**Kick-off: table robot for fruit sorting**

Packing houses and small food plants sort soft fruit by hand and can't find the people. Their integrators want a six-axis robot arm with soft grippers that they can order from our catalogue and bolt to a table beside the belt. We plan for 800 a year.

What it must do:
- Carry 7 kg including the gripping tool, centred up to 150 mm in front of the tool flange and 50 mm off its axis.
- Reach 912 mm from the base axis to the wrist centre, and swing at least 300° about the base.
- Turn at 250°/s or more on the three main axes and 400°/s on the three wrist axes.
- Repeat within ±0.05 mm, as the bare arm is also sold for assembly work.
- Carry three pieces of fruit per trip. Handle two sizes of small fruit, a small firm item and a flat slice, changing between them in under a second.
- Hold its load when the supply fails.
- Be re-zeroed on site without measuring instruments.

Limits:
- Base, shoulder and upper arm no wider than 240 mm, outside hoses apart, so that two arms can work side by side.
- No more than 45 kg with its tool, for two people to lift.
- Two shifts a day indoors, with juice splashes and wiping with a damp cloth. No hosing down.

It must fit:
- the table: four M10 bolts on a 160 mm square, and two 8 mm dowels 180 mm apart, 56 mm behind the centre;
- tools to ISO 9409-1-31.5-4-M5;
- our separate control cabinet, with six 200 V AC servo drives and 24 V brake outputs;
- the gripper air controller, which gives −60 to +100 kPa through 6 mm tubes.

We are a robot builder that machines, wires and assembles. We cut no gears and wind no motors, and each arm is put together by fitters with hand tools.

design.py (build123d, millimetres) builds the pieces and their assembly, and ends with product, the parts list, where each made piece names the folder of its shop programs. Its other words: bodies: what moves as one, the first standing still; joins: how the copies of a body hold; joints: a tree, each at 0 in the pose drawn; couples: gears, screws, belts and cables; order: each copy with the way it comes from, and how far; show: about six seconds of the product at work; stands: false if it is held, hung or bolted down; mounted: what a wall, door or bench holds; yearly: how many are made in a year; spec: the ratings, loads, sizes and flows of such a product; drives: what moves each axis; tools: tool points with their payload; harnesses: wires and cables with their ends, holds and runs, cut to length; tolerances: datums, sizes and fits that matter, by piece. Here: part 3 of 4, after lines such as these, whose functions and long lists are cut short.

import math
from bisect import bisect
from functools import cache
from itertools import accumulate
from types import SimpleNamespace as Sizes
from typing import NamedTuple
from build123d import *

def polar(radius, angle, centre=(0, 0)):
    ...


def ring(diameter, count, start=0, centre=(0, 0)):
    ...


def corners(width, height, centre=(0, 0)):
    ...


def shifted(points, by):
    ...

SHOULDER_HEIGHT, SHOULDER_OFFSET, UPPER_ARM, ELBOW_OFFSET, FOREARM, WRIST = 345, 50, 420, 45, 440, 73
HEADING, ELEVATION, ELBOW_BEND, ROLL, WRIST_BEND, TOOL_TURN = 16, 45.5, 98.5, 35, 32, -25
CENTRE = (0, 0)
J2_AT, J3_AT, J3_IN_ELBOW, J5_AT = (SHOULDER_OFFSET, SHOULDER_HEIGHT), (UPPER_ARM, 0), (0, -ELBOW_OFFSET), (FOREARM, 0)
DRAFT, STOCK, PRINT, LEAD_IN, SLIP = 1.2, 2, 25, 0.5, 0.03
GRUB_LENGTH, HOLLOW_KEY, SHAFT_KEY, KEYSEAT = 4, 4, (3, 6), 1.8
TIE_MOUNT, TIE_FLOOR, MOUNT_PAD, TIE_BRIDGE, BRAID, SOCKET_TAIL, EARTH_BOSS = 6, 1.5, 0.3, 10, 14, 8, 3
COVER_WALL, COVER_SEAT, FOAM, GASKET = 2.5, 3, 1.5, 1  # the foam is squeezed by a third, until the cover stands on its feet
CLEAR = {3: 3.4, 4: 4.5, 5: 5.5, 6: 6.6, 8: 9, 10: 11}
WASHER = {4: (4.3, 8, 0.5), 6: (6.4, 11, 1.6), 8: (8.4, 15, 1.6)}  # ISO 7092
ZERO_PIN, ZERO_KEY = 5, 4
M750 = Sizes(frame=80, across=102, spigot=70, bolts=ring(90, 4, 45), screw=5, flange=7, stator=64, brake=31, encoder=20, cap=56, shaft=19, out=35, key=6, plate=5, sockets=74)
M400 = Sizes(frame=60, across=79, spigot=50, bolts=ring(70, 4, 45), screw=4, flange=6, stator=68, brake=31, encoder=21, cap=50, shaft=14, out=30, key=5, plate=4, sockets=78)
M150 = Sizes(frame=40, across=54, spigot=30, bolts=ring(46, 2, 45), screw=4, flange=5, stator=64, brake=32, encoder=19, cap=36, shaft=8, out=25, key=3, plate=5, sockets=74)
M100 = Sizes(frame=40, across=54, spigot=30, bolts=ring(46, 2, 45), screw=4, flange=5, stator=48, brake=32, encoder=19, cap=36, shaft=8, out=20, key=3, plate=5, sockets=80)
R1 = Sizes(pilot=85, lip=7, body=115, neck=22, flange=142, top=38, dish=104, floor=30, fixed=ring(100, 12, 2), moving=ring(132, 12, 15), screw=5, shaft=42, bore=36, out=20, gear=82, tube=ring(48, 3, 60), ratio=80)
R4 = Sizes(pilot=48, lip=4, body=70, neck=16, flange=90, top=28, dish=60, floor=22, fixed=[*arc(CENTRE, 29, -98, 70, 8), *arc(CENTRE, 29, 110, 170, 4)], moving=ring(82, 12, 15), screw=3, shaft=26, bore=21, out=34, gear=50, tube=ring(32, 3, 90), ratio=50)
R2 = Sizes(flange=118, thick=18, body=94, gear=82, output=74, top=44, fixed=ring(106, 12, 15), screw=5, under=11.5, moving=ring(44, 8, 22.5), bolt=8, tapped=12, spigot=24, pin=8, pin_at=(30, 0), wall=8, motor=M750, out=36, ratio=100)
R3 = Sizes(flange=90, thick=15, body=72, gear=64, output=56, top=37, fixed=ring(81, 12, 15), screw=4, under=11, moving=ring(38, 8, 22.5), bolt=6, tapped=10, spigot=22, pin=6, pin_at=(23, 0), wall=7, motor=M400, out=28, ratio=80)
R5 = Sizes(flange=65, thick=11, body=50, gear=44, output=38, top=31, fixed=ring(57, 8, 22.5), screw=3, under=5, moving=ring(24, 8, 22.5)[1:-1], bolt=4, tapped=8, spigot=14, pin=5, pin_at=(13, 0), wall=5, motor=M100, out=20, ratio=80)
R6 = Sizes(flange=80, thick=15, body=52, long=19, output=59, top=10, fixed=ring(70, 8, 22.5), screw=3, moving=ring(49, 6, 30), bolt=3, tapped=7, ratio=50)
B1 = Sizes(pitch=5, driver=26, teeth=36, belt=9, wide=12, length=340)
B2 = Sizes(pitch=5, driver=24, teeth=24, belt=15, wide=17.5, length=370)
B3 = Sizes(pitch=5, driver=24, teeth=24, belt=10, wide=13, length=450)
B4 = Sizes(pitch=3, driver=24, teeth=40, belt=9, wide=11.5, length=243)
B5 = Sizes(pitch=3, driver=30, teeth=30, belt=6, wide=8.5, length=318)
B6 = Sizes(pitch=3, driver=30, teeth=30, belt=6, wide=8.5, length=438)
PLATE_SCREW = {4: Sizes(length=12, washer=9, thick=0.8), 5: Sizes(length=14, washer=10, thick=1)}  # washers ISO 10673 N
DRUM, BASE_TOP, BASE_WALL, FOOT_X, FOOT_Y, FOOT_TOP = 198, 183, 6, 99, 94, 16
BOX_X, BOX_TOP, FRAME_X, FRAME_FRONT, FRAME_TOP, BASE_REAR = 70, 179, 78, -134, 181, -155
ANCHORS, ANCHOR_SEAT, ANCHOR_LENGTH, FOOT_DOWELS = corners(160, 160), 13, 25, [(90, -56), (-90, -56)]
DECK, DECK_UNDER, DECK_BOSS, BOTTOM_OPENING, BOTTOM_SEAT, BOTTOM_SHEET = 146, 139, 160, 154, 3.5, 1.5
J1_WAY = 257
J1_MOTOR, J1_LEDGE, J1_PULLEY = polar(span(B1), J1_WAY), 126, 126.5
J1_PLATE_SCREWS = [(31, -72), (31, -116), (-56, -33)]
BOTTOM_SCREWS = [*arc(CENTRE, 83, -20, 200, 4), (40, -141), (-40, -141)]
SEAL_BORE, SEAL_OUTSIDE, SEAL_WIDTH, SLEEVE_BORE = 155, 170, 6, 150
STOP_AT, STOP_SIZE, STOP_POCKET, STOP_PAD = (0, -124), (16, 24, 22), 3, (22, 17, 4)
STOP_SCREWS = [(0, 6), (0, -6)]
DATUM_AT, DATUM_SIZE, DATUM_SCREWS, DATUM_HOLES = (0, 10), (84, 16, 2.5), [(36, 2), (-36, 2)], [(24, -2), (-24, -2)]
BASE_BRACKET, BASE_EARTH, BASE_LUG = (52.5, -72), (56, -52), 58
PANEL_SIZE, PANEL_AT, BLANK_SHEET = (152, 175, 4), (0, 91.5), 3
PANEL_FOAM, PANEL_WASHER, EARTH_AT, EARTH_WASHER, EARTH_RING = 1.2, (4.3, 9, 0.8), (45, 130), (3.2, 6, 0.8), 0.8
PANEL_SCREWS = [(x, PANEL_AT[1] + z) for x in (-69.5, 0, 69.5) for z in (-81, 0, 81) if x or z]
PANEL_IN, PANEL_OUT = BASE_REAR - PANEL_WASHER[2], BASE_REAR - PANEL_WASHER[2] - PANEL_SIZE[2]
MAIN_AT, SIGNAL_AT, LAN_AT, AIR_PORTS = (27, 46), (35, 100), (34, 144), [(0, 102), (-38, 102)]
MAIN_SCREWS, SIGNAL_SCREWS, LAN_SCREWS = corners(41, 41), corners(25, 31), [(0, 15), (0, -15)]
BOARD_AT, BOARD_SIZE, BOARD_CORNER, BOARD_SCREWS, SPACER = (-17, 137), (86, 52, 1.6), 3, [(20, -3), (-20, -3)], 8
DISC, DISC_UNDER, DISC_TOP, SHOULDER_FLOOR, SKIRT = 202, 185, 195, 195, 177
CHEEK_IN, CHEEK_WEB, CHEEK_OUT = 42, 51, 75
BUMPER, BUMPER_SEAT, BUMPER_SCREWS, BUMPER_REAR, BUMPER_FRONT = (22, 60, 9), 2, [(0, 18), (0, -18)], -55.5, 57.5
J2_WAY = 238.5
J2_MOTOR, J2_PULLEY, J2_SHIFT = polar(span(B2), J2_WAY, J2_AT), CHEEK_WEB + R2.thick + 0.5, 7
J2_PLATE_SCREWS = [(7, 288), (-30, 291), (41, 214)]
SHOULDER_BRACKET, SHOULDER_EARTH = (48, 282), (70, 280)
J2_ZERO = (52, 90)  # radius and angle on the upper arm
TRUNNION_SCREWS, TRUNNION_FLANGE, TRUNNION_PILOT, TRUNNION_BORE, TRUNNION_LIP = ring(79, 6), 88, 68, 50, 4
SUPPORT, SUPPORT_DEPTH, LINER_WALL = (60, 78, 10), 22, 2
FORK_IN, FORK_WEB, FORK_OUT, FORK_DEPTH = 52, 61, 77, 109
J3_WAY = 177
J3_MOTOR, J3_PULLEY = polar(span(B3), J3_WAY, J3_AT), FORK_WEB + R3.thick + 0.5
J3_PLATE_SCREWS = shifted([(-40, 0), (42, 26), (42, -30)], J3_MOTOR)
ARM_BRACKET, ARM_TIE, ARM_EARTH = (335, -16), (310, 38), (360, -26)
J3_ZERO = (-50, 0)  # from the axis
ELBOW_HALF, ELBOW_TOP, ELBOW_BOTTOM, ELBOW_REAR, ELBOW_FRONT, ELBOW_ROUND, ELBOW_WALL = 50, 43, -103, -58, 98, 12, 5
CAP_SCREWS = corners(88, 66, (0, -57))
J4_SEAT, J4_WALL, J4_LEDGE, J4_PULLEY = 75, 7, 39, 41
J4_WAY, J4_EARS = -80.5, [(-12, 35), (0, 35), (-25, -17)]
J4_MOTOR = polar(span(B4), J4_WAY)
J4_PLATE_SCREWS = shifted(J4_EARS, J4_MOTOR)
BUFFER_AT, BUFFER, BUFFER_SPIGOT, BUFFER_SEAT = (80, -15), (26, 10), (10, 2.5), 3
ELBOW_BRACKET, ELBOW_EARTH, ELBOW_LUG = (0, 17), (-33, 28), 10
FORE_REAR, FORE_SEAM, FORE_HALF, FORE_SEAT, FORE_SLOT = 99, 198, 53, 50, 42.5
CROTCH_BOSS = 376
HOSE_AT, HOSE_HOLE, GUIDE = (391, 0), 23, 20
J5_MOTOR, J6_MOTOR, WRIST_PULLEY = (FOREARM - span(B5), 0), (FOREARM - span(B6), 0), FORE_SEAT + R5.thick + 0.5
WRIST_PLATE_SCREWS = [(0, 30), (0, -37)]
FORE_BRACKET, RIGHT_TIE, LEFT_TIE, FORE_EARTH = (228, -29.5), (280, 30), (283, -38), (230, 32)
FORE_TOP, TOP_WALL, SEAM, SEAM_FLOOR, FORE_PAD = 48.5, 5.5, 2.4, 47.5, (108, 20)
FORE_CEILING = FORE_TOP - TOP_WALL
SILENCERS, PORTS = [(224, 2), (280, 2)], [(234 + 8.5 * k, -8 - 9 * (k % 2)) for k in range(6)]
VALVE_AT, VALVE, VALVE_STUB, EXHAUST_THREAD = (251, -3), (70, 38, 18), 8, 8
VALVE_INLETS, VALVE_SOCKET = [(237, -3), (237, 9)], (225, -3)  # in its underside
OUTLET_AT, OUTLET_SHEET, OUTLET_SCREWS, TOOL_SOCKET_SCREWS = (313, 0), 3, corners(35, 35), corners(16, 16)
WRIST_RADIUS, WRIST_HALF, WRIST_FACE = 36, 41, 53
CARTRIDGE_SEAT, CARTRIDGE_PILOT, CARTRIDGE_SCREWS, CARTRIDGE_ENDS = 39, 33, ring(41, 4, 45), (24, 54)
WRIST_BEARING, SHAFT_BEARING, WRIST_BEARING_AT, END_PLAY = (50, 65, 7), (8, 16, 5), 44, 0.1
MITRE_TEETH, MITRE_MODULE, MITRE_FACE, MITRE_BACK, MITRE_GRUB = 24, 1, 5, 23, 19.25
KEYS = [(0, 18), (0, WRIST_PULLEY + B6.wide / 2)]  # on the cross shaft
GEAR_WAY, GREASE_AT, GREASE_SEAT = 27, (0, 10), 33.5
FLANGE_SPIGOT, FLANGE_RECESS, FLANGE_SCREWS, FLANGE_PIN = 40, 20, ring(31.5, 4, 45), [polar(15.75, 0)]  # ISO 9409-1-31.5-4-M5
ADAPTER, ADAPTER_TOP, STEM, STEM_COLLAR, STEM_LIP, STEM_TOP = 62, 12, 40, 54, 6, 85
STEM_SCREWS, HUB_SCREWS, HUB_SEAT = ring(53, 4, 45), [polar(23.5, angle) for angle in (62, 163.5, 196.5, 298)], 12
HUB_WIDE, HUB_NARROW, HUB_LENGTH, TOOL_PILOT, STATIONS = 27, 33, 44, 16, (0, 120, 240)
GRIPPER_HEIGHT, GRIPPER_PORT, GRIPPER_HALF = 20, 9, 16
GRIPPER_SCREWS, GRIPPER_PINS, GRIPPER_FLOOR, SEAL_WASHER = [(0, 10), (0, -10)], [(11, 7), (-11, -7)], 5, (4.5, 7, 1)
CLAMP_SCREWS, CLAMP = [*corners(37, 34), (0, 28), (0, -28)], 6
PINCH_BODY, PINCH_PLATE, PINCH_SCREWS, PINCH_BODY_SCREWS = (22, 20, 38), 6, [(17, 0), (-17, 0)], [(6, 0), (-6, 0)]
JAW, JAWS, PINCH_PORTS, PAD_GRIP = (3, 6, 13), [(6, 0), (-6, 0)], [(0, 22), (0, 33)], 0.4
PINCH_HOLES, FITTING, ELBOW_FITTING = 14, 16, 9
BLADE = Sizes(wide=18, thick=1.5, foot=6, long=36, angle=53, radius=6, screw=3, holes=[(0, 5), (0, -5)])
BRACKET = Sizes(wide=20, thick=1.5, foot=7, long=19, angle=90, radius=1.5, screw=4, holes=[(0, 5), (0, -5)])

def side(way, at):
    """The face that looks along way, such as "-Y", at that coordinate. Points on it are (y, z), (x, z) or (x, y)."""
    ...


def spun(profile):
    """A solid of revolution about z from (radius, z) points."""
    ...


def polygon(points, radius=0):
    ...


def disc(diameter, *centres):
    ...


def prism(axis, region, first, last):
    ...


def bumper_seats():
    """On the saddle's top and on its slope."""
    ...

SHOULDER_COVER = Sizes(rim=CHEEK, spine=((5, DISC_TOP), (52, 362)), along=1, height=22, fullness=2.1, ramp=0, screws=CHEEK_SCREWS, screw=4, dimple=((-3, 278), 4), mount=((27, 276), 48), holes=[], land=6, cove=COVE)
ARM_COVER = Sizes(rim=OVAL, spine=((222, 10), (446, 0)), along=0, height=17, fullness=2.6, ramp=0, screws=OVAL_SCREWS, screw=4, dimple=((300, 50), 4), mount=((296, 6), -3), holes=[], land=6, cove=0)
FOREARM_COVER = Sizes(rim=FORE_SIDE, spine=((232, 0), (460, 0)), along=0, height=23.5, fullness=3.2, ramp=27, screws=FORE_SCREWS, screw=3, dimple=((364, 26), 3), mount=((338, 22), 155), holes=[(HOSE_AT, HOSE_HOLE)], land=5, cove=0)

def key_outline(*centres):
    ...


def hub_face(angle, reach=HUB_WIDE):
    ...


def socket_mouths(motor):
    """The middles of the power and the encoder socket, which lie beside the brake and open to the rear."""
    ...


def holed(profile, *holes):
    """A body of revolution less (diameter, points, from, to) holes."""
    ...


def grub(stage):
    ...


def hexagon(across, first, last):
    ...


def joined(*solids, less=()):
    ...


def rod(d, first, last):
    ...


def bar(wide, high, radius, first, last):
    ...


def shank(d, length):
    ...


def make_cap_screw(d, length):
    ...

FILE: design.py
def make_plate_screw(d):
    """A cap screw whose captive washer bridges a motor plate's slot; the two are drawn as one"""
    screw = PLATE_SCREW[d]
    return joined(Pos(0, 0, screw.thick) * make_cap_screw(d, screw.length), rod(screw.washer, 0, screw.thick))


def make_button_screw(length):
    return joined(spun([*shank(3, length), (2.85, 0), (2.85, 0.25), (2.6, 0.66), (1.3, 1.65), (0, 1.65)]), less=[hexagon(2, 0.66, 1.65)])


def make_set_screw(d):
    return joined(spun([*shank(d, GRUB_LENGTH), (0, 0)]), less=[hexagon(d / 2, -1.6, 0)])


def make_dowel(d, length):
    return holed([(0, 0), (0.4 * d, 0), (d / 2 + 0.005, 0.1 * d), (d / 2 + 0.005, length - 0.1 * d), (0.4 * d, length), (0, length)])  # m6


def make_nut():
    return joined(hexagon(5.5, 0, 2.4) & spun([(0, 0), (2.7, 0), (3.3, 0.45), (3.3, 1.95), (2.7, 2.4), (0, 2.4)]), less=[rod(3, 0, 2.4)])


def make_key():
    return joined(prism("Z", key_outline(CENTRE), 0, SHAFT_KEY[0]))


def make_spacer():
    return joined(hexagon(5.5, 0, SPACER), less=[rod(3, 0, SPACER)])


def make_main_socket():
    return joined(bar(52, 52, 5, 0, 4), rod(40, -SOCKET_TAIL, 0), rod(44, 4, 8), rod(47, 8, 26), less=[rod(36, 12, 26), prism("Z", disc(CLEAR[4], *MAIN_SCREWS), 0, 4)])


def make_main_plug():
    """Only its coupling ring turns in the socket's thread"""
    return holed([(0, 13), (18, 13), (18, 26), (21, 26), (21, 46), (19.5, 48), (19.5, 98), (20.5, 99), (20.5, 118), (15, 126), (0, 126)])


def make_signal_socket():
    return joined(bar(32, 39, 3, 0, 3), bar(16, 20, 2, -SOCKET_TAIL, 0), bar(18, 23, 3, 3, 16), less=[prism("Z", disc(CLEAR[3], *SIGNAL_SCREWS), 0, 3)])


def make_signal_plug():
    seam = bar(24, 29, 0, 42, 43.5) - bar(19.4, 24.4, 3.2, 42, 43.5) - bar(10, 31, 0, 42, 43.5)
    return joined(bar(21, 26, 4, 7, 46), bar(23, 28, 4, 46, 68), bar(10, 31, 1, 30, 56), less=[bar(18, 23, 3, 7, 16), rod(20, 59, 68), seam])


def make_signal_gland():
    return joined(rod(20, 60, 68), spun([(0, 68), (15, 68), (15, 76), (13, 77), (13, 106), (10, 110), (0, 110)]), hexagon(27, 86, 104), less=[rod(13, 100, 110)])


def make_air_union():
    return joined(rod(10, -SOCKET_TAIL, 0), hexagon(17, 0, 6), rod(13, 6, 15), rod(10, 15, 18), less=[rod(4, -SOCKET_TAIL, 18)])


def make_tool_socket():
    return joined(bar(22, 22, 2, 0, 3), rod(16, -SOCKET_TAIL, 12), less=[rod(12, 5, 12), prism("Z", disc(CLEAR[3], *TOOL_SOCKET_SCREWS), 0, 3)])


def on_valve(spots):
    return shifted(spots, (-VALVE_AT[0], -VALVE_AT[1]))


def make_valve_manifold():
    """Its ports are stubs that pass through the forearm's top; the silencers on the two exhaust stubs are its nuts"""
    ports, exhausts = on_valve(PORTS), on_valve(SILENCERS)
    stubs = [prism("Z", disc(VALVE_STUB, *ports), 0, TOP_WALL), prism("Z", disc(VALVE_STUB, *exhausts), 0, TOP_WALL + EXHAUST_THREAD)]
    below = prism("Z", polygon(corners(4.8, 10.2, *on_valve([VALVE_SOCKET]))) + disc(4, *on_valve(VALVE_INLETS)), -VALVE[2], 5 - VALVE[2])
    return joined(bar(*VALVE[:2], 2, -VALVE[2], 0), *stubs, less=[prism("Z", disc(5, *ports) + disc(4, *exhausts), -2, TOP_WALL + EXHAUST_THREAD), below])


def make_silencer():
    return joined(rod(12, 0, 2), rod(10.5, 2, 14), hexagon(9, 14, 18), less=[rod(VALVE_STUB, 0, EXHAUST_THREAD + 2)])


def make_port_plug():
    return joined(rod(5, -4, 0), rod(8, 0, 2.5), less=[hexagon(2.5, 0.5, 2.5)])


def make_zero_plug():
    return holed([(0, -6), (ZERO_PIN / 2 - 0.3, -6), (ZERO_PIN / 2 + 0.15, -4.5), (ZERO_PIN / 2 + 0.15, 0), (4, 0), (4, 3), (0, 3)])


def make_grommet():
    hole, groove, lip = GUIDE / 2 - 0.2, HOSE_HOLE / 2 + 0.2, HOSE_HOLE / 2 + 1.5
    return holed([(hole, 0.8), (groove, 0.8), (lip, 0.4), (lip, 0), (groove, 0), (groove, -COVER_WALL), (lip, -COVER_WALL), (groove, -COVER_WALL - 1.5), (hole, -COVER_WALL - 1.5)])


def make_washer(d, outside, thick):
    return joined(rod(outside, 0, thick), less=[rod(d, 0, thick)])


def make_air_elbow():
    outlet = (0, ELBOW_FITTING)
    return joined(rod(5, -4, 0), hexagon(8, 0, 3), rod(8, 3, 15), prism("X", disc(10, outlet), 0, FITTING), less=[rod(2.5, -4, ELBOW_FITTING + 2), prism("X", disc(2, outlet), 0, FITTING)])


def make_pinch_gripper():
    """Drawn open, in one piece; air closes each jaw by 3"""
    long, wide, high = PINCH_BODY
    jaws = [prism("Z", polygon(corners(*JAW[:2], at)), high, high + JAW[2]) for at in JAWS]
    ports = prism("Y", disc(5, *PINCH_PORTS), wide / 2 - 5, wide / 2)
    return joined(bar(long, wide, 1.5, 0, high), *jaws, less=[prism("Z", disc(3, *PINCH_BODY_SCREWS), 0, 7), ports, prism("X", disc(CLEAR[3], *((y, PINCH_HOLES) for _, y in BLADE.holes)), -long, long)])


def make_buffer():
    (d, high), spigot, foot = BUFFER, BUFFER_SPIGOT[0] / 2 - 0.05, -BUFFER_SPIGOT[1]
    profile = [(0, foot), (spigot - LEAD_IN, foot), (spigot, foot + LEAD_IN), (spigot, 0), (d / 2, 0), (d / 2, high - 1), (d / 2 - 1, high), (0, high)]
    return holed(profile, (CLEAR[5], [CENTRE], foot, high), (9, [CENTRE], BUFFER_SEAT, high))


def make_stop_pad():
    return joined(bar(*STOP_PAD[:2], 2, 0, STOP_PAD[2]))


def make_bumper():
    return joined(bar(*BUMPER[:2], 3, 0, BUMPER[2]), less=[prism("Z", disc(CLEAR[4], *BUMPER_SCREWS), 0, BUMPER_SEAT), prism("Z", disc(8, *BUMPER_SCREWS), BUMPER_SEAT, BUMPER[2])])


def make_tie_mount():
    return joined(bar(16, 11, 2, 0, TIE_MOUNT), less=[bar(5, 12, 0, 3.3, 4.7), rod(CLEAR[3], 0, TIE_FLOOR), rod(6, TIE_FLOOR, TIE_MOUNT)])


# ================================================================ Where everything stands
L0 = Pos(0, 0, ANCHOR_LENGTH - ANCHOR_SEAT)  # on the table top, into which the foot bolts reach
L1 = L0 * Rot(0, 0, HEADING)
L2 = L1 * Pos(SHOULDER_OFFSET, 0, SHOULDER_HEIGHT) * Rot(0, -ELEVATION, 0)
L3 = L2 * Pos(UPPER_ARM, 0, 0) * Rot(0, ELBOW_BEND, 0) * Pos(0, 0, ELBOW_OFFSET)
L4 = L3 * Rot(ROLL, 0, 0)
L5 = L4 * Pos(FOREARM, 0, 0) * Rot(0, -WRIST_BEND, 0)
L6 = L5 * side("+X", WRIST).at(turn=90 + TOOL_TURN)  # at J6's zero the flange's pin is on top, and the hoses are unwound
LINKS = ["base", "shoulder", "upper arm", "elbow", "forearm", "wrist", "tool"]

# Reducers have z toward their output, motors along their shaft.
GEAR = {1: L0 * Pos(0, 0, DECK), 2: L1 * side("+Y", -CHEEK_WEB).at(J2_AT), 3: L2 * side("+Y", -FORK_WEB).at(J3_AT),
        4: L3 * side("+X", J4_SEAT).at(), 5: L4 * side("+Y", -FORE_SEAT).at(J5_AT), 6: L5 * side("+X", WRIST_FACE).at()}
OUTPUT = {1: L1 * Pos(0, 0, DECK), 2: L2 * side("+Y", -CHEEK_WEB).at(), 3: L3 * side("+Y", -FORK_WEB).at(J3_IN_ELBOW),
          4: L4 * side("+X", J4_SEAT).at(), 5: L5 * side("+Y", -FORE_SEAT).at(), 6: L6 * Pos(0, 0, WRIST_FACE - WRIST)}
MOTOR = {1: L0 * side("+Z", J1_LEDGE - M750.plate).at(J1_MOTOR), 2: L1 * side("-Y", -CHEEK_WEB).at(J2_MOTOR), 3: L2 * side("-Y", -FORK_WEB).at(J3_MOTOR, turn=90),
         4: L3 * side("+X", J4_LEDGE - M150.plate).at(J4_MOTOR, turn=90), 5: L4 * side("-Y", -FORE_SEAT).at(J5_MOTOR, turn=-90), 6: L4 * side("+Y", FORE_SEAT).at(J6_MOTOR, turn=-90)}
BELT = {1: L0 * side("+Z", J1_PULLEY).at(turn=J1_WAY), 2: L1 * side("-Y", -J2_PULLEY).at(J2_AT, turn=J2_WAY), 3: L2 * side("-Y", -J3_PULLEY).at(J3_AT, turn=J3_WAY),
        4: L3 * side("+X", J4_PULLEY).at(turn=J4_WAY), 5: L4 * side("-Y", -WRIST_PULLEY).at(J5_MOTOR), 6: L4 * side("+Y", WRIST_PULLEY).at(J6_MOTOR)}
SERVO = {1: ("750 W", M750), 2: ("750 W", M750), 3: ("400 W", M400), 4: ("150 W", M150), 5: ("100 W", M100), 6: ("100 W", M100)}
STAGE = {1: B1, 2: B2, 3: B3, 4: B4, 5: B5, 6: B6}
CROSS, INPUT = L5 * side("+Y", 0).at(), L5 * side("+X", 0).at(turn=180 / MITRE_TEETH)
PANEL, TOP = side("-Y", PANEL_OUT), side("+Z", FORE_TOP)
MAIN, SIGNAL, LAN = (L0 * PANEL.at(at) for at in (MAIN_AT, SIGNAL_AT, LAN_AT))
EARTH = L0 * side("+Y", PANEL_IN).at(EARTH_AT)
BOARD = L0 * side("+Y", PANEL_IN + SPACER).at(BOARD_AT, turn=180)
HUB = L6 * Pos(0, 0, STEM_TOP)
GRIPPERS = [HUB * hub_face(angle).at(turn=180 * (angle == 240)) for angle in STATIONS] + [HUB * Pos(0, 0, HUB_LENGTH)]
PINCH = HUB * hub_face(180, HUB_NARROW).at()
AIR_IN = [place * side("+X", GRIPPER_HALF).at((0, GRIPPER_PORT), turn=way) for place, way in zip(GRIPPERS, (90, 0, 0, 0))]
PINCH_IN = [PINCH * Pos(0, 0, PINCH_PLATE) * side("+Y", PINCH_BODY[1] / 2).at(at, turn=180) for at in PINCH_PORTS]
BRACKETS = [L0 * side("-Z", BASE_LUG).at(BASE_BRACKET, turn=180), L1 * side("+Y", CHEEK_WEB).at(SHOULDER_BRACKET, turn=180), L2 * side("+Y", FORK_WEB).at(ARM_BRACKET, turn=90),
            L3 * side("-X", ELBOW_LUG).at(ELBOW_BRACKET, turn=-90), L4 * side("+Y", -FORE_SEAT - BRACKET.thick).at(FORE_BRACKET, turn=90)]
EARTHS = [L0 * side("-Z", BASE_LUG).at(BASE_EARTH), L1 * side("+Y", CHEEK_WEB + EARTH_BOSS).at(SHOULDER_EARTH), L2 * side("+Y", FORK_WEB + EARTH_BOSS).at(ARM_EARTH),
          L3 * side("-X", ELBOW_LUG).at(ELBOW_EARTH), L4 * side("-Y", -FORE_SEAT).at(FORE_EARTH)]
GUIDES = [L4 * side(way, hand * FORE_SEAT).at(HOSE_AT) for way, hand in (("-Y", -1), ("+Y", 1))]
# Link, its frame, the cover's name and sizes, and its seat
COVERS = [("shoulder", L1, "shoulder", SHOULDER_COVER, CHEEK_OUT), ("upper arm", L2, "arm", ARM_COVER, FORK_OUT), ("forearm", L4, "forearm", FOREARM_COVER, FORE_SEAT)]


def where(place, *point):
    return [round(v, 3) for v in (place * Pos(*point)).position] if point else where(place, 0, 0, 0)


def along(place, *way):
    return [round(v, 6) for v in (place * Pos(*(way or (0, 0, 1)))).position - place.position]


def height(place, other):
    """How far the other place lies along this one's z."""
    return (place.inverse() * other).position.Z

# ================================================================ Order of assembly
PLACES, BODIES, JOINS = {}, {link: [] for link in LINKS}, []


def copy_of(body, piece, place):
    PLACES.setdefault(piece, []).append(place)
    name = f"{piece}-{len(PLACES[piece])}"
    BODIES.setdefault(body, []).append(name)
    return name


def put(names, way=None, travel=30):
    return {"put": names, "from": way, "travel": travel} if way else {"put": names}


def fit(body, piece, place, travel=30, join=None):
    """One copy comes in along its own z; with a negative travel from the other side, with none it is the first."""
    name = copy_of(body, piece, place)
    if join:
        JOINS.append([name, *join])
    return put([name], travel and along(place, 0, 0, math.copysign(1, travel)), abs(travel))


def screws(body, d, length, frame, on, points, kind="Cap screw"):
    places = [frame * place for place in on.each(points)]
    return put([copy_of(body, f"{kind} M{d}x{length}", place) for place in places], along(places[0]), length + 2)


def plate_screws(body, d, frame, on, points):
    return screws(body, d, PLATE_SCREW[d].length, frame, on, points, "Plate screw")


def washers(body, piece, frame, on, points):
    return put([copy_of(body, piece, frame * place) for place in on.each(points)], along(frame * on.at()), 20)


def group(name, *steps):
    return {"group": name, "steps": list(steps)}


def wheel(body, piece, place, travel, radius, screw, middle):
    """A pulley or gear, and the set screw that locks it."""
    return [fit(body, piece, place, travel), screws(body, screw, GRUB_LENGTH, place, side("+Y", radius + GRUB_LENGTH), [(0, middle)], "Set screw")]


def pulley(k, body, piece, shaft, radius, travel=40):
    stage = STAGE[k]
    first = min(height(shaft, BELT[k] * Pos(0, 0, z)) for z in (0, stage.wide))
    return wheel(body, piece, shaft * Pos(0, 0, first), travel, radius, grub(stage), stage.wide / 2)


def motor_unit(k, link, plate, wheel_name, turn=0, belted=False):
    """A belt that lies behind its motor goes in with it, and slides onto the reducer's plain pulley."""
    (power, motor), place = SERVO[k], MOTOR[k]
    parts = [copy_of(f"J{k} rotor" if part == "rotor" else link, f"Motor {part} {power}", place) for part in ("stator", "rotor", "brake", "encoder")]
    return group(f"J{k} motor", put(parts), fit(link, plate, place * Rot(0, 0, turn), 40),
                 screws(link, motor.screw, motor.flange + motor.plate, place, side("-Z", -motor.flange), motor.bolts),
                 *pulley(k, f"J{k} rotor", wheel_name, place, motor.shaft / 2), *([belt(k, link)] if belted else []))


def reducer_parts(k, generator=None):
    return put([copy_of(LINKS[k - 1], f"J{k} circular spline", GEAR[k]), copy_of(LINKS[k], f"J{k} flexspline", OUTPUT[k]), copy_of(f"J{k} input", f"J{k} wave generator", generator or GEAR[k])])


def hollow_unit(k, r):
    return group(f"J{k} reducer", reducer_parts(k), fit(LINKS[k], f"J{k} cable tube", OUTPUT[k], 80),
                 screws(LINKS[k], 3, 6, OUTPUT[k], side("+Z", r.floor + 2), r.tube, "Button screw"),
                 *pulley(k, f"J{k} input", f"J{k} reducer pulley", GEAR[k], r.shaft / 2, -40))


def cup_unit(k, r, wheel_name, flange_screw, output_screw):
    """The reducer goes in from the right; its output is bolted from the left, straight through the other cheek."""
    seat, through = r.top + r.wall, {"travel": 120}
    return [group(f"J{k} reducer", reducer_parts(k), *pulley(k, f"J{k} input", wheel_name, GEAR[k], r.motor.shaft / 2, -40)),
            put([f"@J{k} reducer"], along(GEAR[k], 0, 0, -1), 90),
            screws(LINKS[k - 1], r.screw, flange_screw, GEAR[k], side("-Z", -r.under), r.fixed),
            washers(LINKS[k], f"Washer M{r.bolt}", OUTPUT[k], side("+Z", seat), r.moving) | through,
            screws(LINKS[k], r.bolt, output_screw, OUTPUT[k], side("+Z", seat + WASHER[r.bolt][2]), r.moving) | through]


def bearing(size, place, inner, outer, tight, seat, travel=30):
    """The tight ring is pressed to its seat; the other is a push fit, free to settle along the axis."""
    rings = {which: copy_of(body, f"Bearing {size} {which} ring", place) for which, body in (("inner", inner), ("outer", outer))}
    JOINS.append([rings[tight], seat, "press"])
    return put(list(rings.values()), along(place, 0, 0, math.copysign(1, travel)), abs(travel))


def trunnion(link, place, number, zero):
    return [fit(link, "Trunnion", place, 60), screws(link, 4, 12, place, side("+Z", TRUNNION_LIP), TRUNNION_SCREWS),
            fit(link, "Trunnion liner", place, 40, [f"Trunnion-{number}", "press"]), fit(link, "Zero plug", zero, 10, [f"{link.capitalize()}-1", "press"])]


def buffer(link, piece, place):
    return [fit(link, piece, place), screws(link, 5, 16, place, side("+Z", BUFFER_SEAT), [CENTRE]) | {"travel": 25}]


def belt(k, link):
    """An endless belt is hooked over the motor's pulley and slid onto the other; the plate's screws are tightened once it is taut"""
    return {"put": [copy_of(link, f"J{k} belt", BELT[k])], "in_place": "wound"}


def bracket(k, travel=80):
    """With the link's earth screw, which is tightened on the earth lead's ring once the harness is in"""
    link, seat = LINKS[k], side("+Z", BRACKET.thick) if travel > 0 else side("-Z", 0)
    return [fit(link, "Cable bracket", BRACKETS[k], travel), screws(link, 4, 8, BRACKETS[k], seat, BRACKET.holes),
            screws(link, 4, 8, EARTHS[k], side("+Z", EARTH_RING), [CENTRE], "Earth screw")]


def tie_mount(link, place):
    return [fit(link, "Tie mount", place), screws(link, 3, 8, place, side("+Z", TIE_FLOOR), [CENTRE], "Button screw") | {"travel": 15}]


def covers(link, frame, name, cover, seat):
    steps, (hose, way) = [], cover.mount
    for hand, out, sign in (("Right", "-Y", -1), ("Left", "+Y", 1)):
        piece, top = f"{hand} {name} cover", side(out, sign * (seat + GASKET + cover.height))
        pad = frame * top.at(hose, MOUNT_PAD, way)
        steps += [fit(link, f"{name.capitalize()} gasket", frame * side("-Y", sign * seat + FOAM * (sign > 0)).at(), -sign * 40),
                  group(piece.lower(), fit(link, piece, frame * side("-Y", sign * (seat + GASKET)).at(), 0), *[fit(link, "Grommet", frame * top.at(at), 10, [f"{piece}-1", "press"]) for at, _ in cover.holes],
                        *tie_mount(link, pad), fit(link, "Nut M3", pad * side("-Z", -COVER_WALL).at())),
                  put([f"@{piece.lower()}"], along(pad), 40),
                  screws(link, cover.screw, 10, frame, side(out, sign * (seat + GASKET + COVER_SEAT)), cover.screws)]
    return steps


def gripper(number, place, fingers="Soft fingers", clamp="Finger clamp"):
    """The soft bellows fold as they are drawn through their clamp on the bench."""
    top = place * Pos(0, 0, GRIPPER_HEIGHT)
    return [fit("tool", "Gripper base", place), washers("tool", "Seal washer", place, side("+Z", GRIPPER_FLOOR), GRIPPER_SCREWS),
            screws("tool", 4, 12, place, side("+Z", GRIPPER_FLOOR + SEAL_WASHER[2]), GRIPPER_SCREWS) | {"travel": 30},
            fit("tool", "Port plug", place * side("-X", -GRIPPER_HALF).at((0, GRIPPER_PORT)), 8),
            group(f"fingers {number}", fit("tool", clamp, top, 0), fit("tool", fingers, top, -60)),
            put([f"@fingers {number}"], along(top)), screws("tool", 3, 8, top, side("+Z", CLAMP - 2), CLAMP_SCREWS)]


DOWN, UP = [0, 0, -1], [0, 0, 1]
J2_TRUNNION, J3_TRUNNION = L1 * side("+Y", CHEEK_WEB).at(J2_AT), L2 * side("+Y", FORK_WEB).at(J3_AT)
STOP, OUTLET, PINCH_GRIPPER = L0 * Pos(*STOP_AT, BASE_TOP - STOP_POCKET), L4 * TOP.at(OUTLET_AT), PINCH * Pos(0, 0, PINCH_PLATE)
SPATULA = PINCH_GRIPPER * side("-X", -PINCH_BODY[0] / 2).at((0, PINCH_HOLES), turn=90)

ORDER = [
    # J1
    fit("base", "Base", L0, 0),
    fit("base", "J1 lip seal", L0 * Pos(0, 0, BASE_TOP - SEAL_WIDTH), 20, ["Base-1", "press"]),
    hollow_unit(1, R1),
    group("waist", fit("shoulder", "Shoulder", L1, 0), fit("shoulder", "Seal sleeve", L1 * Pos(0, 0, SKIRT), -20, ["Shoulder-1", "press"]),
          put(["@J1 reducer"], DOWN), screws("shoulder", 5, 25, OUTPUT[1], side("-Z", R1.neck), R1.moving),
          *[step for on in bumper_seats() for step in (fit("shoulder", "J2 bumper", L1 * on.at(), 20), screws("shoulder", 4, 8, L1 * on.at(), side("+Z", BUMPER_SEAT), BUMPER_SCREWS) | {"travel": 20})]),
    put(["@waist"], UP, 80),
    screws("base", 5, 16, L0, side("-Z", DECK_UNDER), R1.fixed),
    motor_unit(1, "base", "J1 motor plate", "J1 motor pulley", belted=True),
    put(["@J1 motor"], DOWN, 160),
    plate_screws("base", 5, L0, side("-Z", J1_LEDGE - M750.plate), J1_PLATE_SCREWS),
    *bracket(0),
    # J2
    motor_unit(2, "shoulder", "J2 motor plate", "J2 motor pulley"),
    {"put": ["@J2 motor"], "path": [along(L1, 0, -1.7, 0), along(L1, J2_SHIFT, 0, 1), along(L1, 0, -170, 0)]},
    plate_screws("shoulder", 5, L1, side("-Y", -CHEEK_WEB - M750.plate), J2_PLATE_SCREWS),
    group("upper arm", fit("upper arm", "Upper arm", L2, 0), bearing(6812, J2_TRUNNION * Pos(0, 0, -SUPPORT_DEPTH), "shoulder", "upper arm", "outer", "Upper arm-1")),
    put(["@upper arm"], along(L2, 1, 0, 0), 140),
    *cup_unit(2, R2, "J2 reducer pulley", 20, 20),
    *trunnion("shoulder", J2_TRUNNION, 1, L1 * side("+Y", CHEEK_WEB).at(polar(J2_ZERO[0], J2_ZERO[1] + 90, J2_AT))),
    belt(2, "shoulder"),
    *bracket(1),
    # J3 and J4
    motor_unit(3, "upper arm", "J3 motor plate", "J3 motor pulley", -90),
    put(["@J3 motor"], along(MOTOR[3]), 140),
    plate_screws("upper arm", 4, L2, side("-Y", -FORK_WEB - M400.plate), J3_PLATE_SCREWS),
    hollow_unit(4, R4),
    group("forearm", fit("forearm", "Forearm", L4, 0), put(["@J4 reducer"], along(L4, -1, 0, 0)), screws("forearm", 3, 20, OUTPUT[4], side("-Z", R4.neck), R4.moving)),
    group("elbow", fit("elbow", "Elbow", L3, 0), bearing(6812, J3_TRUNNION * Pos(0, 0, -SUPPORT_DEPTH), "upper arm", "elbow", "outer", "Elbow-1")),
    put(["@elbow"], along(L2, 1, 0, 0), 150),
    *cup_unit(3, R3, "J3 reducer pulley", 20, 16),
    *trunnion("upper arm", J3_TRUNNION, 2, L2 * side("+Y", FORK_WEB).at(*shifted([J3_ZERO], J3_AT))),
    belt(3, "upper arm"),
    *bracket(2),
    *tie_mount("upper arm", L2 * side("+Y", FORK_WEB).at(ARM_TIE)),
    put(["@forearm"], along(L3, 1, 0, 0), 80),
    screws("elbow", 3, 12, L3, side("-X", J4_SEAT - J4_WALL), R4.fixed) | {"travel": 145},
    motor_unit(4, "elbow", "J4 motor plate", "J4 motor pulley", belted=True),
    put(["@J4 motor"], along(L3, -1, 0, 0), 130),
    plate_screws("elbow", 4, L3, side("-X", J4_LEDGE - M150.plate), J4_PLATE_SCREWS),
    *bracket(3),
    # J5 and J6
    *buffer("forearm", "J5 buffer", L4 * side("+X", CROTCH_BOSS).at()),
    put([copy_of("wrist", "Wrist", L5)], along(L4, 1, 0, 0), 90),
    *cup_unit(5, R5, "Wrist pulley", 12, 12),
    group("J6 reducer", reducer_parts(6, INPUT * Pos(0, 0, WRIST_FACE)), *wheel("J6 input", "Mitre gear", INPUT, -30, SHAFT_BEARING[0] / 2, 3, MITRE_GRUB)),
    put(["@J6 reducer"], along(INPUT), 60),
    screws("wrist", 3, 20, GEAR[6], side("+Z", R6.thick - 2), R6.fixed),
    bearing(6810, CROSS * Pos(0, 0, WRIST_BEARING_AT), "wrist", "forearm", "outer", "Forearm-1"),
    group("cartridge", fit("wrist", "Gear cartridge", CROSS, 0),
          bearing(688, CROSS * Pos(0, 0, CARTRIDGE_ENDS[0]), "J6 cross shaft", "wrist", "inner", "Cross shaft-1", -30),
          fit("J6 cross shaft", "Cross shaft", CROSS, 50),
          bearing(688, CROSS * Pos(0, 0, CARTRIDGE_ENDS[1] - SHAFT_BEARING[2]), "J6 cross shaft", "wrist", "inner", "Cross shaft-1"),
          fit("J6 cross shaft", "Gear spacer", CROSS * Pos(0, 0, MITRE_BACK), -30), fit("J6 cross shaft", "Pulley spacer", CROSS * Pos(0, 0, CARTRIDGE_ENDS[1])),
          *[fit("J6 cross shaft", "Key", CROSS * place, 10) for place in side("+X", SHAFT_BEARING[0] / 2 - KEYSEAT).each(KEYS)],
          *wheel("J6 cross shaft", "Mitre gear", CROSS, -30, SHAFT_BEARING[0] / 2, 3, MITRE_GRUB),
          *pulley(6, "J6 cross shaft", "Wrist pulley", CROSS, SHAFT_BEARING[0] / 2)),
    put(["@cartridge"], along(CROSS), 60),
    screws("wrist", 3, 16, CROSS, side("+Z", CARTRIDGE_ENDS[1] - 6), CARTRIDGE_SCREWS),
    # The mitre gears run in 25 ml of the reducers' grease, which is filled and renewed at this plug.
    fit("wrist", "Grease plug", L5 * side("-Z", -GREASE_SEAT).at(GREASE_AT), 12),
    {"put": [copy_of("forearm", "Valve manifold", L4 * Pos(*VALVE_AT, FORE_CEILING))], "path": [along(L4, 0, 0, -38), along(L4, 0, 90, 0)]},
    *[fit("forearm", "Silencer", L4 * place) for place in TOP.each(SILENCERS)],
    *[fit("forearm", "Hose guide", place, 30, ["Forearm-1", "press"]) for place in GUIDES],
    motor_unit(5, "forearm", "Wrist motor plate", "Wrist motor pulley"),
    put(["@J5 motor"], along(MOTOR[5]), 110),
    plate_screws("forearm", 4, L4, side("-Y", -FORE_SEAT - M100.plate), shifted(WRIST_PLATE_SCREWS, J5_MOTOR)),
    belt(5, "forearm"),
    motor_unit(6, "forearm", "Wrist motor plate", "Wrist motor pulley"),
    put(["@J6 motor"], along(MOTOR[6]), 110),
    plate_screws("forearm", 4, L4, side("+Y", FORE_SEAT + M100.plate), shifted(WRIST_PLATE_SCREWS, J6_MOTOR)),
    belt(6, "forearm"),
    *bracket(4, -30),
    fit("tool", "Tool flange", L6),
    screws("tool", 3, 8, L6, side("+Z", -6.5), R6.moving),
    # Ports on the forearm
    *[fit("forearm", "Port plug", L4 * place) for place in TOP.each(PORTS)],
    group("outlet", fit("forearm", "Outlet plate", OUTLET, 0), fit("forearm", "Tool socket", OUTLET * Pos(0, 0, OUTLET_SHEET)),
          screws("forearm", 3, 6, OUTLET, side("+Z", OUTLET_SHEET + 3), TOOL_SOCKET_SCREWS, "Button screw")),
    put(["@outlet"], along(OUTLET)),
    screws("forearm", 4, 8, OUTLET, side("+Z", OUTLET_SHEET), OUTLET_SCREWS),
    # Connector panel
    group("panel", fit("base", "Connector panel", L0 * side("-Y", PANEL_IN).at(), 0),
          fit("base", "Main socket", MAIN), screws("base", 4, 8, MAIN, side("+Z", 4), MAIN_SCREWS),
          fit("base", "Signal socket", SIGNAL), screws("base", 3, 6, SIGNAL, side("+Z", 3), SIGNAL_SCREWS),
          fit("base", "Network blank", LAN), screws("base", 3, 6, LAN, side("+Z", BLANK_SHEET), LAN_SCREWS),
          # The earth lead's ring lies between this washer and the screw's head, which is tightened once the harness is in
          fit("base", "Earth washer", EARTH), screws("base", 3, 5, EARTH, side("+Z", EARTH_WASHER[2] + EARTH_RING), [CENTRE], "Earth screw"),
          *[fit("base", "Air union", L0 * place) for place in PANEL.each(AIR_PORTS)],
          *[fit("base", "Board spacer", BOARD * Pos(*at, -SPACER)) for at in BOARD_SCREWS], screws("base", 3, 8, L0, PANEL, shifted(BOARD_SCREWS, BOARD_AT)),
          fit("base", "Encoder board", BOARD), screws("base", 3, 5, BOARD, side("+Z", BOARD_SIZE[2]), BOARD_SCREWS)),
    fit("base", "Panel gasket", L0 * side("-Y", BASE_REAR).at()),
    washers("base", "Panel washer", L0, side("-Y", BASE_REAR), PANEL_SCREWS),
    put(["@panel"], [0, -1, 0], 45),
    screws("base", 4, 10, L0, PANEL, PANEL_SCREWS),
    # Covers and stops
    *[step for row in COVERS for step in covers(*row)],
    fit("base", "Bottom plate", L0 * Pos(0, 0, BOTTOM_SEAT - BOTTOM_SHEET), -20),
    screws("base", 3, 6, L0, side("-Z", BOTTOM_SEAT - BOTTOM_SHEET), BOTTOM_SCREWS, "Button screw"),
    fit("base", "Stop block", STOP),
    screws("base", 6, 30, STOP, side("+Z", STOP_SIZE[2] - 2), STOP_SCREWS),
    *[fit("base", "Stop pad", STOP * Rot(0, 0, turn_) * side("+X", STOP_SIZE[0] / 2).at((0, (STOP_SIZE[2] + STOP_POCKET) / 2)), 10, ["Stop block-1", "glue"]) for turn_ in (0, 180)],
    fit("base", "Datum plate", L0 * side("+X", FOOT_X + 0.5).at(DATUM_AT)),
    screws("base", 3, 6, L0, side("+X", FOOT_X + 0.5 + DATUM_SIZE[2]), shifted(DATUM_SCREWS, DATUM_AT), "Button screw"),
    fit("base", "Datum plate", L0 * side("-X", -FOOT_X - 0.5).at(DATUM_AT, turn=180)),
    screws("base", 3, 6, L0, side("-X", -FOOT_X - 0.5 - DATUM_SIZE[2]), shifted(DATUM_SCREWS, DATUM_AT), "Button screw"),
    *buffer("elbow", "J3 buffer", L3 * side("-Y", -ELBOW_HALF).at(BUFFER_AT)),
    *buffer("elbow", "J3 buffer", L3 * side("+Y", ELBOW_HALF).at(BUFFER_AT)),
    fit("elbow", "Cap gasket", L3 * side("-X", ELBOW_REAR).at(turn=180)),
    fit("elbow", "Elbow cap", L3 * side("-X", ELBOW_REAR - GASKET).at(turn=180)),
    screws("elbow", 3, 10, L3, side("-X", ELBOW_REAR - GASKET - COVER_SEAT), CAP_SCREWS),
    # Tool
    fit("tool", "Dowel", L6 * Pos(*FLANGE_PIN[0], -5), 15, ["Tool flange-1", "press"]),
    fit("tool", "Tool plate", L6),
    screws("tool", 5, 12, L6, side("+Z", ADAPTER_TOP - 5.5), FLANGE_SCREWS),
    group("pinch", fit("tool", "Pinch gripper", PINCH_GRIPPER, 0), fit("tool", "Pinch plate", PINCH, -20), screws("tool", 3, 8, PINCH, side("-Z", 3.5), PINCH_BODY_SCREWS),
          *[fit("tool", "Pinch pad", PINCH_GRIPPER * Rot(0, 0, turn_) * Pos(*JAWS[0], PINCH_BODY[2] + 1), 20, ["Pinch gripper-1", "press"]) for turn_ in (0, 180)],
          *[fit("tool", "Air elbow", place, 10) for place in PINCH_IN]),
    group("stem", fit("tool", "Tool stem", L6, 0), *[fit("tool", "Dowel", L6 * Pos(*FLANGE_PIN[0], z - 5), way, ["Tool stem-1", "press"]) for z, way in ((ADAPTER_TOP, -15), (STEM_TOP, 15))]),
    put(["@stem"], along(L6)),
    screws("tool", 4, 12, L6, side("+Z", ADAPTER_TOP + STEM_LIP), STEM_SCREWS) | {"travel": STEM_TOP},
    group("turret", fit("tool", "Turret hub", HUB, 0), *[fit("tool", "Gripper dowel", place * Pos(*at, -5), 15, ["Turret hub-1", "press"]) for place in GRIPPERS for at in GRIPPER_PINS]),
    put(["@turret"], along(L6)),
    screws("tool", 3, 20, HUB, side("+Z", HUB_SEAT), HUB_SCREWS) | {"travel": 55},
    put(["@pinch"], along(PINCH), 40),
    screws("tool", 4, 12, PINCH_GRIPPER, side("+Z", 0), PINCH_SCREWS),
    fit("tool", "Spatula", SPATULA, 15),
    screws("tool", 3, 30, SPATULA, side("-Z", -PINCH_BODY[0]), BLADE.holes),
    *[fit("tool", "Nut M3", SPATULA * Pos(*at, BLADE.thick), 8) for at in BLADE.holes],
    *[step for number, place in enumerate(GRIPPERS[:-1], 1) for step in gripper(number, place)],
    *gripper(len(GRIPPERS), GRIPPERS[-1], "Small soft fingers", "Small finger clamp"),
    *[fit("tool", "Air elbow", place, 10) for place in AIR_IN[::-1]],
    # On site
    *[{"put": [copy_of("base", "Foot bolt", L0 * Pos(*at, ANCHOR_SEAT))], "path": [[0, 0, 40], [*at, 0]]} for at in ANCHORS],
    fit("base", "Main plug", MAIN),
    fit("base", "Signal plug", SIGNAL),
    fit("base", "Signal gland", SIGNAL),
]


def motor_part(k, part):
    power = SERVO[k][0]
    return f"Motor {part} {power}-{sum(SERVO[n][0] == power for n in range(1, k + 1))}"


# ================================================================ Wiring
# The controller stands in its own cabinet; its stop circuit cuts the six drives and drops the brakes. The main socket brings:
#   200 V three-phase from one drive for each motor: 4.4 A (J1, J2), 2.6 A (J3), 1.6 A (J4) or 1 A (J5, J6), three times that for a second
#   24 V from one output for each brake, 0.5 A at most; a ring of earthed pins parts these from the phases
# The signal socket brings, in a cable of its own:
#   5 V, 0.5 A for the encoder board, and one screened RS-485 pair from each drive
#   ten lines of 24 V, 0.5 A at most to the tool socket, and three outputs to the valves
# The board gives each encoder its 5 V, its pair and 3.6 V from the backup cell.
# The panel and each casting with a motor in it have an earth screw on an AWG18 lead, besides the motors' own earth wires.
# The harness parts at plug pairs behind the panel and under the elbow cap, where the J1 and J4 belts pass over its ends.
# It is greased, lies in a sleeve over every joint and bracket, and is tied with each axis in the middle of its range.
def encoder_nets(k):
    return ["+5V", "GND", "BAT", f"DATA{k}_A", f"DATA{k}_B", "GND"]


TRUNK_NETS = ["+5V_IN", "+5V_IN", *(name for k in SERVO for name in encoder_nets(k)[3:5]), "GND", "GND", *("GND" for k in SERVO)]
PHASES = {"750 W": ("AWG20", 4.4), "400 W": ("AWG22", 2.6), "150 W": ("AWG24", 1.6), "100 W": ("AWG24", 1)}
PHASE_PINS, EARTH_PINS, BRAKE_PINS = ring(34, 18), ring(24, 12), [*ring(14, 9), *ring(5, 3)]
SIGNAL_PINS = [(3 * column - 4.5, 2 * row - 8) for row in range(9) for column in range(4)]
TOOL_PINS = [*ring(10, 8), *ring(3, 2)]
EARTH_LEAD = ("AWG18 green-yellow PTFE flex 600 V", 0)
TOOL_NETS, VALVE_NETS = [f"TOOL{pin}" for pin in range(1, len(TOOL_PINS) + 1)], ["VALVE1", "VALVE2", "VALVE3", "VALVE_COM"]
USER_NETS = TOOL_NETS + VALVE_NETS
COLOURS = ("white", "brown", "green", "yellow", "grey", "pink", "blue", "red", "black", "violet")  # DIN 47100
# Inline pairs: link, housing, and its place with z toward the tool; no two housings are alike
PAIRS = {"heavy": ("base", "Micro-Fit 2x7", L0 * side("+Z", 76).at((55, -122))),
         "light": ("base", "Micro-Fit 2x9", L0 * side("+Z", 76).at((31, -120))),
         "user": ("base", "DF11 14", L0 * side("-Z", 134).at((56, -100))),
         "wrist": ("elbow", "Micro-Fit 2x8", L3 * side("-X", -46).at((37, 13))),
         "lines": ("elbow", "DF11 26", L3 * side("-X", -46).at((25, 11))),
         "joint1": ("elbow", "fitting", L3 * side("-X", -44).at((30, 32))),
         "joint2": ("elbow", "fitting", L3 * side("-X", -44).at((20, 32)))}
INSIDE, VALVES = side("+Y", PANEL_OUT + SOCKET_TAIL), side("-Z", FORE_CEILING - VALVE[2])


def points(frame, *spots):
    return [where(frame, *spot) for spot in spots]


def end(on, by, place, **more):
    return {"on": on, "by": by, "at": where(place), "out": along(place), "row": along(place, 0, 1, 0), **more}


def half(name, other, way):
    """One half of a pair whose other half is in that harness; way is 1 if it leads on toward the tool."""
    body, by, place = PAIRS[name]
    return {name: {"by": by, "body": body, "at": where(place), "out": along(place, 0, 0, way), "row": along(place, 0, 1, 0), "mates": f"{other}.{name}"}}


def solder_cups(on, place, pins):
    """Each joint is covered by a shrink sleeve."""
    return end(on, "solder", place, pins={str(n): where(place, *at, 0) for n, at in enumerate(pins, 1)})


def earth_ring(k, way):
    return {"on": f"Earth screw M4x8-{k + 1}", "by": "ring M4", "at": where(EARTHS[k]), "out": way, "row": along(EARTHS[k])}


def motor_plug(k, name):
    plug, mouth = dict(zip(("motor", "encoder"), zip(("Micro-Fit 2x3", "JST GH 6"), socket_mouths(SERVO[k][1]))))[name]
    return {f"{name}{k}": end(motor_part(k, "brake"), plug, MOTOR[k] * Pos(mouth) * Rot(180, 0, 0), keyed="numbered sleeves, and branches of unlike length")}


def tie(k, bundle, way=(0, 1, 0), inner=False):
    """The harness lies against the leg of a link's bracket, between its slots, on the outer face or the inner."""
    across = -bundle / 2 if inner else BRACKET.thick + bundle / 2
    place = BRACKETS[k] * Pos(BRACKET.foot + BRACKET.radius + across, 0, BRACKET.radius + BRACKET.thick + TIE_BRIDGE)
    return {"tie": f"Cable bracket-{k + 1}", "at": where(place), "along": along(place, *way)}


def mount(number, bundle):
    place = PLACES["Tie mount"][number - 1]
    return {"tie": f"Tie mount-{number}", "at": where(place, 0, 0, TIE_MOUNT + bundle / 2), "along": along(place, 1, 0, 0)}


def sleeved(*via):
    return {"via": list(via), "cover": "braid"}


def pins(plug, first=1, count=6):
    return [f"{plug}.{first + n}" for n in range(count)]


def motor_wires(k, starts, ends):
    size, amps = PHASES[SERVO[k][0]]
    leads = [(phase, f"{size} {colour} PTFE flex 600 V", amps) for phase, colour in zip("UVW", ("red", "white", "black"))]
    leads += [("PE", f"{size} green-yellow PTFE flex 600 V", 0), ("BRAKE+", "AWG26 yellow PTFE flex", 0.5), ("BRAKE-", "AWG26 blue PTFE flex", 0.5)]
    return [[f"M{k}_{name}", start, last, *lead] for (name, *lead), start, last in zip(leads, starts, ends)]


def cable(kind, d, nets, starts, ends, amps):
    starts, ends = ([pin.split(".") for pin in row] for row in (starts, ends))
    return {"kind": kind, "d": d, "from": starts[0][0], "to": ends[0][0], "cores": [[name, start[1], last[1], colour, amps] for name, start, last, colour in zip(nets, starts, ends, COLOURS)]}


def encoder_cable(k, starts, ends):
    """Thin-wall ETFE cores and jacket, as the user cables have"""
    return cable("6x0.08 screened torsion robot cable, twisted pair and drain", 2.8, encoder_nets(k), starts, ends, 0.08)


def user_cables(starts, ends):
    count = len(TOOL_NETS)
    return [cable("10x0.08 torsion robot cable", 3.5, TOOL_NETS, starts, ends, 0.5), cable("4x0.08 torsion robot cable", 2.4, VALVE_NETS, starts[count:], ends[count:], 0.05)]


def air_hose(start, last):
    return {"kind": "PU hose", "d": 4, "from": start, "to": last}


def power_lead():
    """From the main socket to the J1 motor and the plug pairs"""
    def at_socket(k):
        return [*pins("main", 3 * k - 2, 3), f"main.{len(PHASE_PINS) + k}", *pins("main", len(PHASE_PINS + EARTH_PINS) + 2 * k - 1, 2)]

    ends = {"main": solder_cups("Main socket-1", L0 * INSIDE.at(MAIN_AT), PHASE_PINS + EARTH_PINS + BRAKE_PINS), **motor_plug(1, "motor"),
            **half("heavy", "Arm", -1), **half("light", "Arm", -1), "earth0": earth_ring(0, [0, 1, 0]),
            "earth": {"on": "Earth screw M3x5-1", "by": "ring M3", "at": where(EARTH, 0, 0, EARTH_WASHER[2]), "out": [0.5, 0, -0.866], "row": along(EARTH)}}
    plugs = [pins("motor1"), pins("heavy"), pins("heavy", 7), pins("light"), pins("light", 7), pins("light", 13)]
    wires = [wire for k, plug in zip(SERVO, plugs) for wire in motor_wires(k, at_socket(k), plug)]
    wires += [["PE", start, last, *EARTH_LEAD] for start, last in zip(pins("main", len(PHASE_PINS) + len(SERVO) + 1), ("earth.1", "earth0.1", "heavy.13"))]
    runs = [["main", 110, *points(L0, (42, -137, 62), (56, -146, 92)), "earth"],
            ["main", 95, *points(L0, (34, -132, 34), (50, -120, 30)), "heavy"],
            ["main", 90, *points(L0, (29, -132, 34), (32, -114, 32)), "light"],
            ["main", 120, *points(L0, (27, -130, 26), (25, -100, 12)), "motor1"],
            ["main", 195, *points(L0, (36, -126, 24), (52, -80, 20), (56, -36, 26), (56, -24, 44)), "earth0"]]
    return {"name": "Power lead", "after": "@panel", "ends": ends, "runs": runs, "wires": wires}


def signal_lead():
    """From the signal socket to the encoder board and a plug pair"""
    ends = {"signal": solder_cups("Signal socket-1", L0 * INSIDE.at(SIGNAL_AT), SIGNAL_PINS), "trunk": {"board": "Encoder board-1", "ref": "J7"}, **half("user", "Arm", -1)}
    wires = [[TRUNK_NETS[pin - 1], f"signal.{pin}", f"trunk.{pin}", f"AWG26 {colour} PTFE flex", 0.25] for pin, colour in ((1, "red"), (2, "red"), (15, "black"), (16, "black"))]
    wires += [[name, f"signal.{len(TRUNK_NETS) + pin}", f"user.{pin}", "AWG26 grey PTFE flex", 0.5] for pin, name in enumerate(USER_NETS, 1)]
    cables = [cable("3x0.08 screened cable, twisted pair and drain", 2.2, encoder_nets(k)[3:], *([*pins(plug, 2 * k + 1, 2), f"{plug}.{16 + k}"] for plug in ("signal", "trunk")), 0.03) for k in SERVO]
    runs = [["signal", 105, *points(L0, (30, -133, 122), (16, -124, 142), (-4, -118, 144)), "trunk"],
            ["signal", 120, *points(L0, (48, -132, 122), (56, -126, 150), (56, -108, 160)), "user"]]
    return {"name": "Signal lead", "after": "@panel", "ends": ends, "runs": runs, "wires": wires, "cables": cables}

def arm_harness():
    """From the base through J1, J2 and J3 to the elbow"""
    ends = half("heavy", "Power lead", 1) | half("light", "Power lead", 1) | half("user", "Signal lead", 1) | half("wrist", "Forearm", -1) | half("lines", "Forearm", -1)
    ends |= {f"board{k}": {"board": "Encoder board-1", "ref": f"J{k}", "keyed": "numbered sleeves"} for k in SERVO}
    ends |= {"earth1": earth_ring(1, UP), "earth2": earth_ring(2, along(L2, 0.5, 0, 0.866)), "earth3": earth_ring(3, along(L3, 0, 0.3, -1))} | motor_plug(1, "encoder")
    for k in (2, 3, 4):
        ends |= motor_plug(k, "motor") | motor_plug(k, "encoder")
    motors = {2: (pins("heavy"), pins("motor2")), 3: (pins("heavy", 7), pins("motor3")), 4: (pins("light"), pins("motor4")), 5: (pins("light", 7), pins("wrist")), 6: (pins("light", 13), pins("wrist", 7))}
    encoders = {k: (pins(f"board{k}"), pins(f"encoder{k}") if k < 5 else pins("lines", len(USER_NETS) + 6 * (k - 5) + 1)) for k in SERVO}
    earths = ["heavy.13", "earth1.1", "earth2.1", "earth3.1", "wrist.13"]
    wires = [wire for k, way in motors.items() for wire in motor_wires(k, *way)]
    wires += [["PE", *way, *EARTH_LEAD] for way in zip(earths, earths[1:])]  # the rings are of the size for two leads
    cables = [encoder_cable(k, *way) for k, way in encoders.items()] + user_cables(*(pins(plug, 1, len(USER_NETS)) for plug in ("user", "lines")))
    for n, port in enumerate(AIR_PORTS, 1):
        ends |= {f"air{n}": end(f"Air union-{n}", "fitting", L0 * INSIDE.at(port))} | half(f"joint{n}", "Forearm", -1)
        cables.append(air_hose(f"air{n}", f"joint{n}"))
    holds = {"base": tie(0, 14), "shoulder": tie(1, 14), "arm": tie(2, 13), "leads": mount(1, 5), "elbow": tie(3, 12, inner=True),
             "panel": {"at": where(L0, 42, -97, 85), "along": UP}, "board": {"at": where(L0, 44, -120, 148), "along": [1, 0.3, -1]}}
    runs = [["heavy", 62, *points(L0, (52, -112, 110)), "panel"],
            ["light", 60, *points(L0, (34, -110, 108)), "panel"],
            ["user", 50, "panel"],
            ["air1", 100, *points(L0, (12, -136, 106), (36, -126, 114), (42, -104, 108)), "panel"],
            ["air2", 140, *points(L0, (-24, -135, 106), (18, -135, 111), (40, -124, 116), (43, -103, 108)), "panel"],
            *([f"board{k}", 36 + 13.5 * k, *points(L0, (BOARD_AT[0] + 13 * (4.5 - k), -125, 160)), "board"] for k in SERVO),
            ["board", 75, *points(L0, (49, -110, 124)), "panel"],
            sleeved("panel", 60, *points(L0, (41, -96, 56)), "base"),
            ["base", 135, *points(L0, (44, -42, 34), (38, -62, 12), (27, -90, 14)), "encoder1"],
            sleeved("base", 400, *points(L0, (36, -30, 42), (22, 8, 48), (4, 8, 82), (0, 0, 120), (0, 0, 165)), *points(L1, (20, 5, 190), (44, 25, 210), (40, 57, 240)), "shoulder"),
            ["shoulder", 125, *points(L1, (24, 65, 302), (8, 65, 290), (16, 60, 260), (27, 48, 247)), "motor2"],
            ["shoulder", 149, *points(L1, (22, 66, 306), (2, 65, 292), (18, 62, 250), (27, 48, 233)), "encoder2"],
            ["shoulder", 68, *points(L1, (38, 64, 304), (58, 60, 312)), "earth1"],
            sleeved("shoulder", 475, *points(L1, (34, 72, 312), (46, 72, 338), (50, 50, 345)), *points(L2, (12, 23, 0), (48, 15, 2), (150, 20, 5), (205, 41, 2), (222, 60, 2), (248, 73, 2)), "arm"),
            ["arm", 110, *points(L2, (356, 72, -4), (357, 72, 18), (338, 72, 35)), "leads"],
            ["arm", 52, *points(L2, (354, 73, 3), (369, 67, 3)), "earth2"],
            ["leads", 95, *points(L2, (282, 70, 40), (254, 52, 43)), "motor3"],
            ["leads", 78, *points(L2, (288, 66, 40), (268, 48, 43)), "encoder3"],
            sleeved("arm", 285, *points(L2, (385, 80, 1), (412, 72, 0)), *points(L3, (-3, 45, -43), (-16, 10, -30), (-24, -18, -4), (-10, -24, 13)), "elbow"),
            ["elbow", 55, *points(L3, (0, -14, 8), (5, -20, 0)), "earth3"],
            ["elbow", 60, *points(L3, (-10, 30, 14)), "wrist"],
            ["elbow", 54, *points(L3, (-10, 22, 13)), "lines"],
            ["elbow", 60, *points(L3, (-10, 24, 22)), "joint1"],
            ["elbow", 60, *points(L3, (-10, 22, 22)), "joint2"],
            ["elbow", 140, *points(L3, (-14, 22, 6), (-50, 16, -14), (-72, 7, -32)), "motor4"],
            ["elbow", 135, *points(L3, (-14, 25, 6), (-46, 24, -14), (-66, 20, -32)), "encoder4"]]
    return {"name": "Arm", "after": "Port plug-6", "ends": ends, "holds": holds, "runs": runs, "wires": wires, "cables": cables}
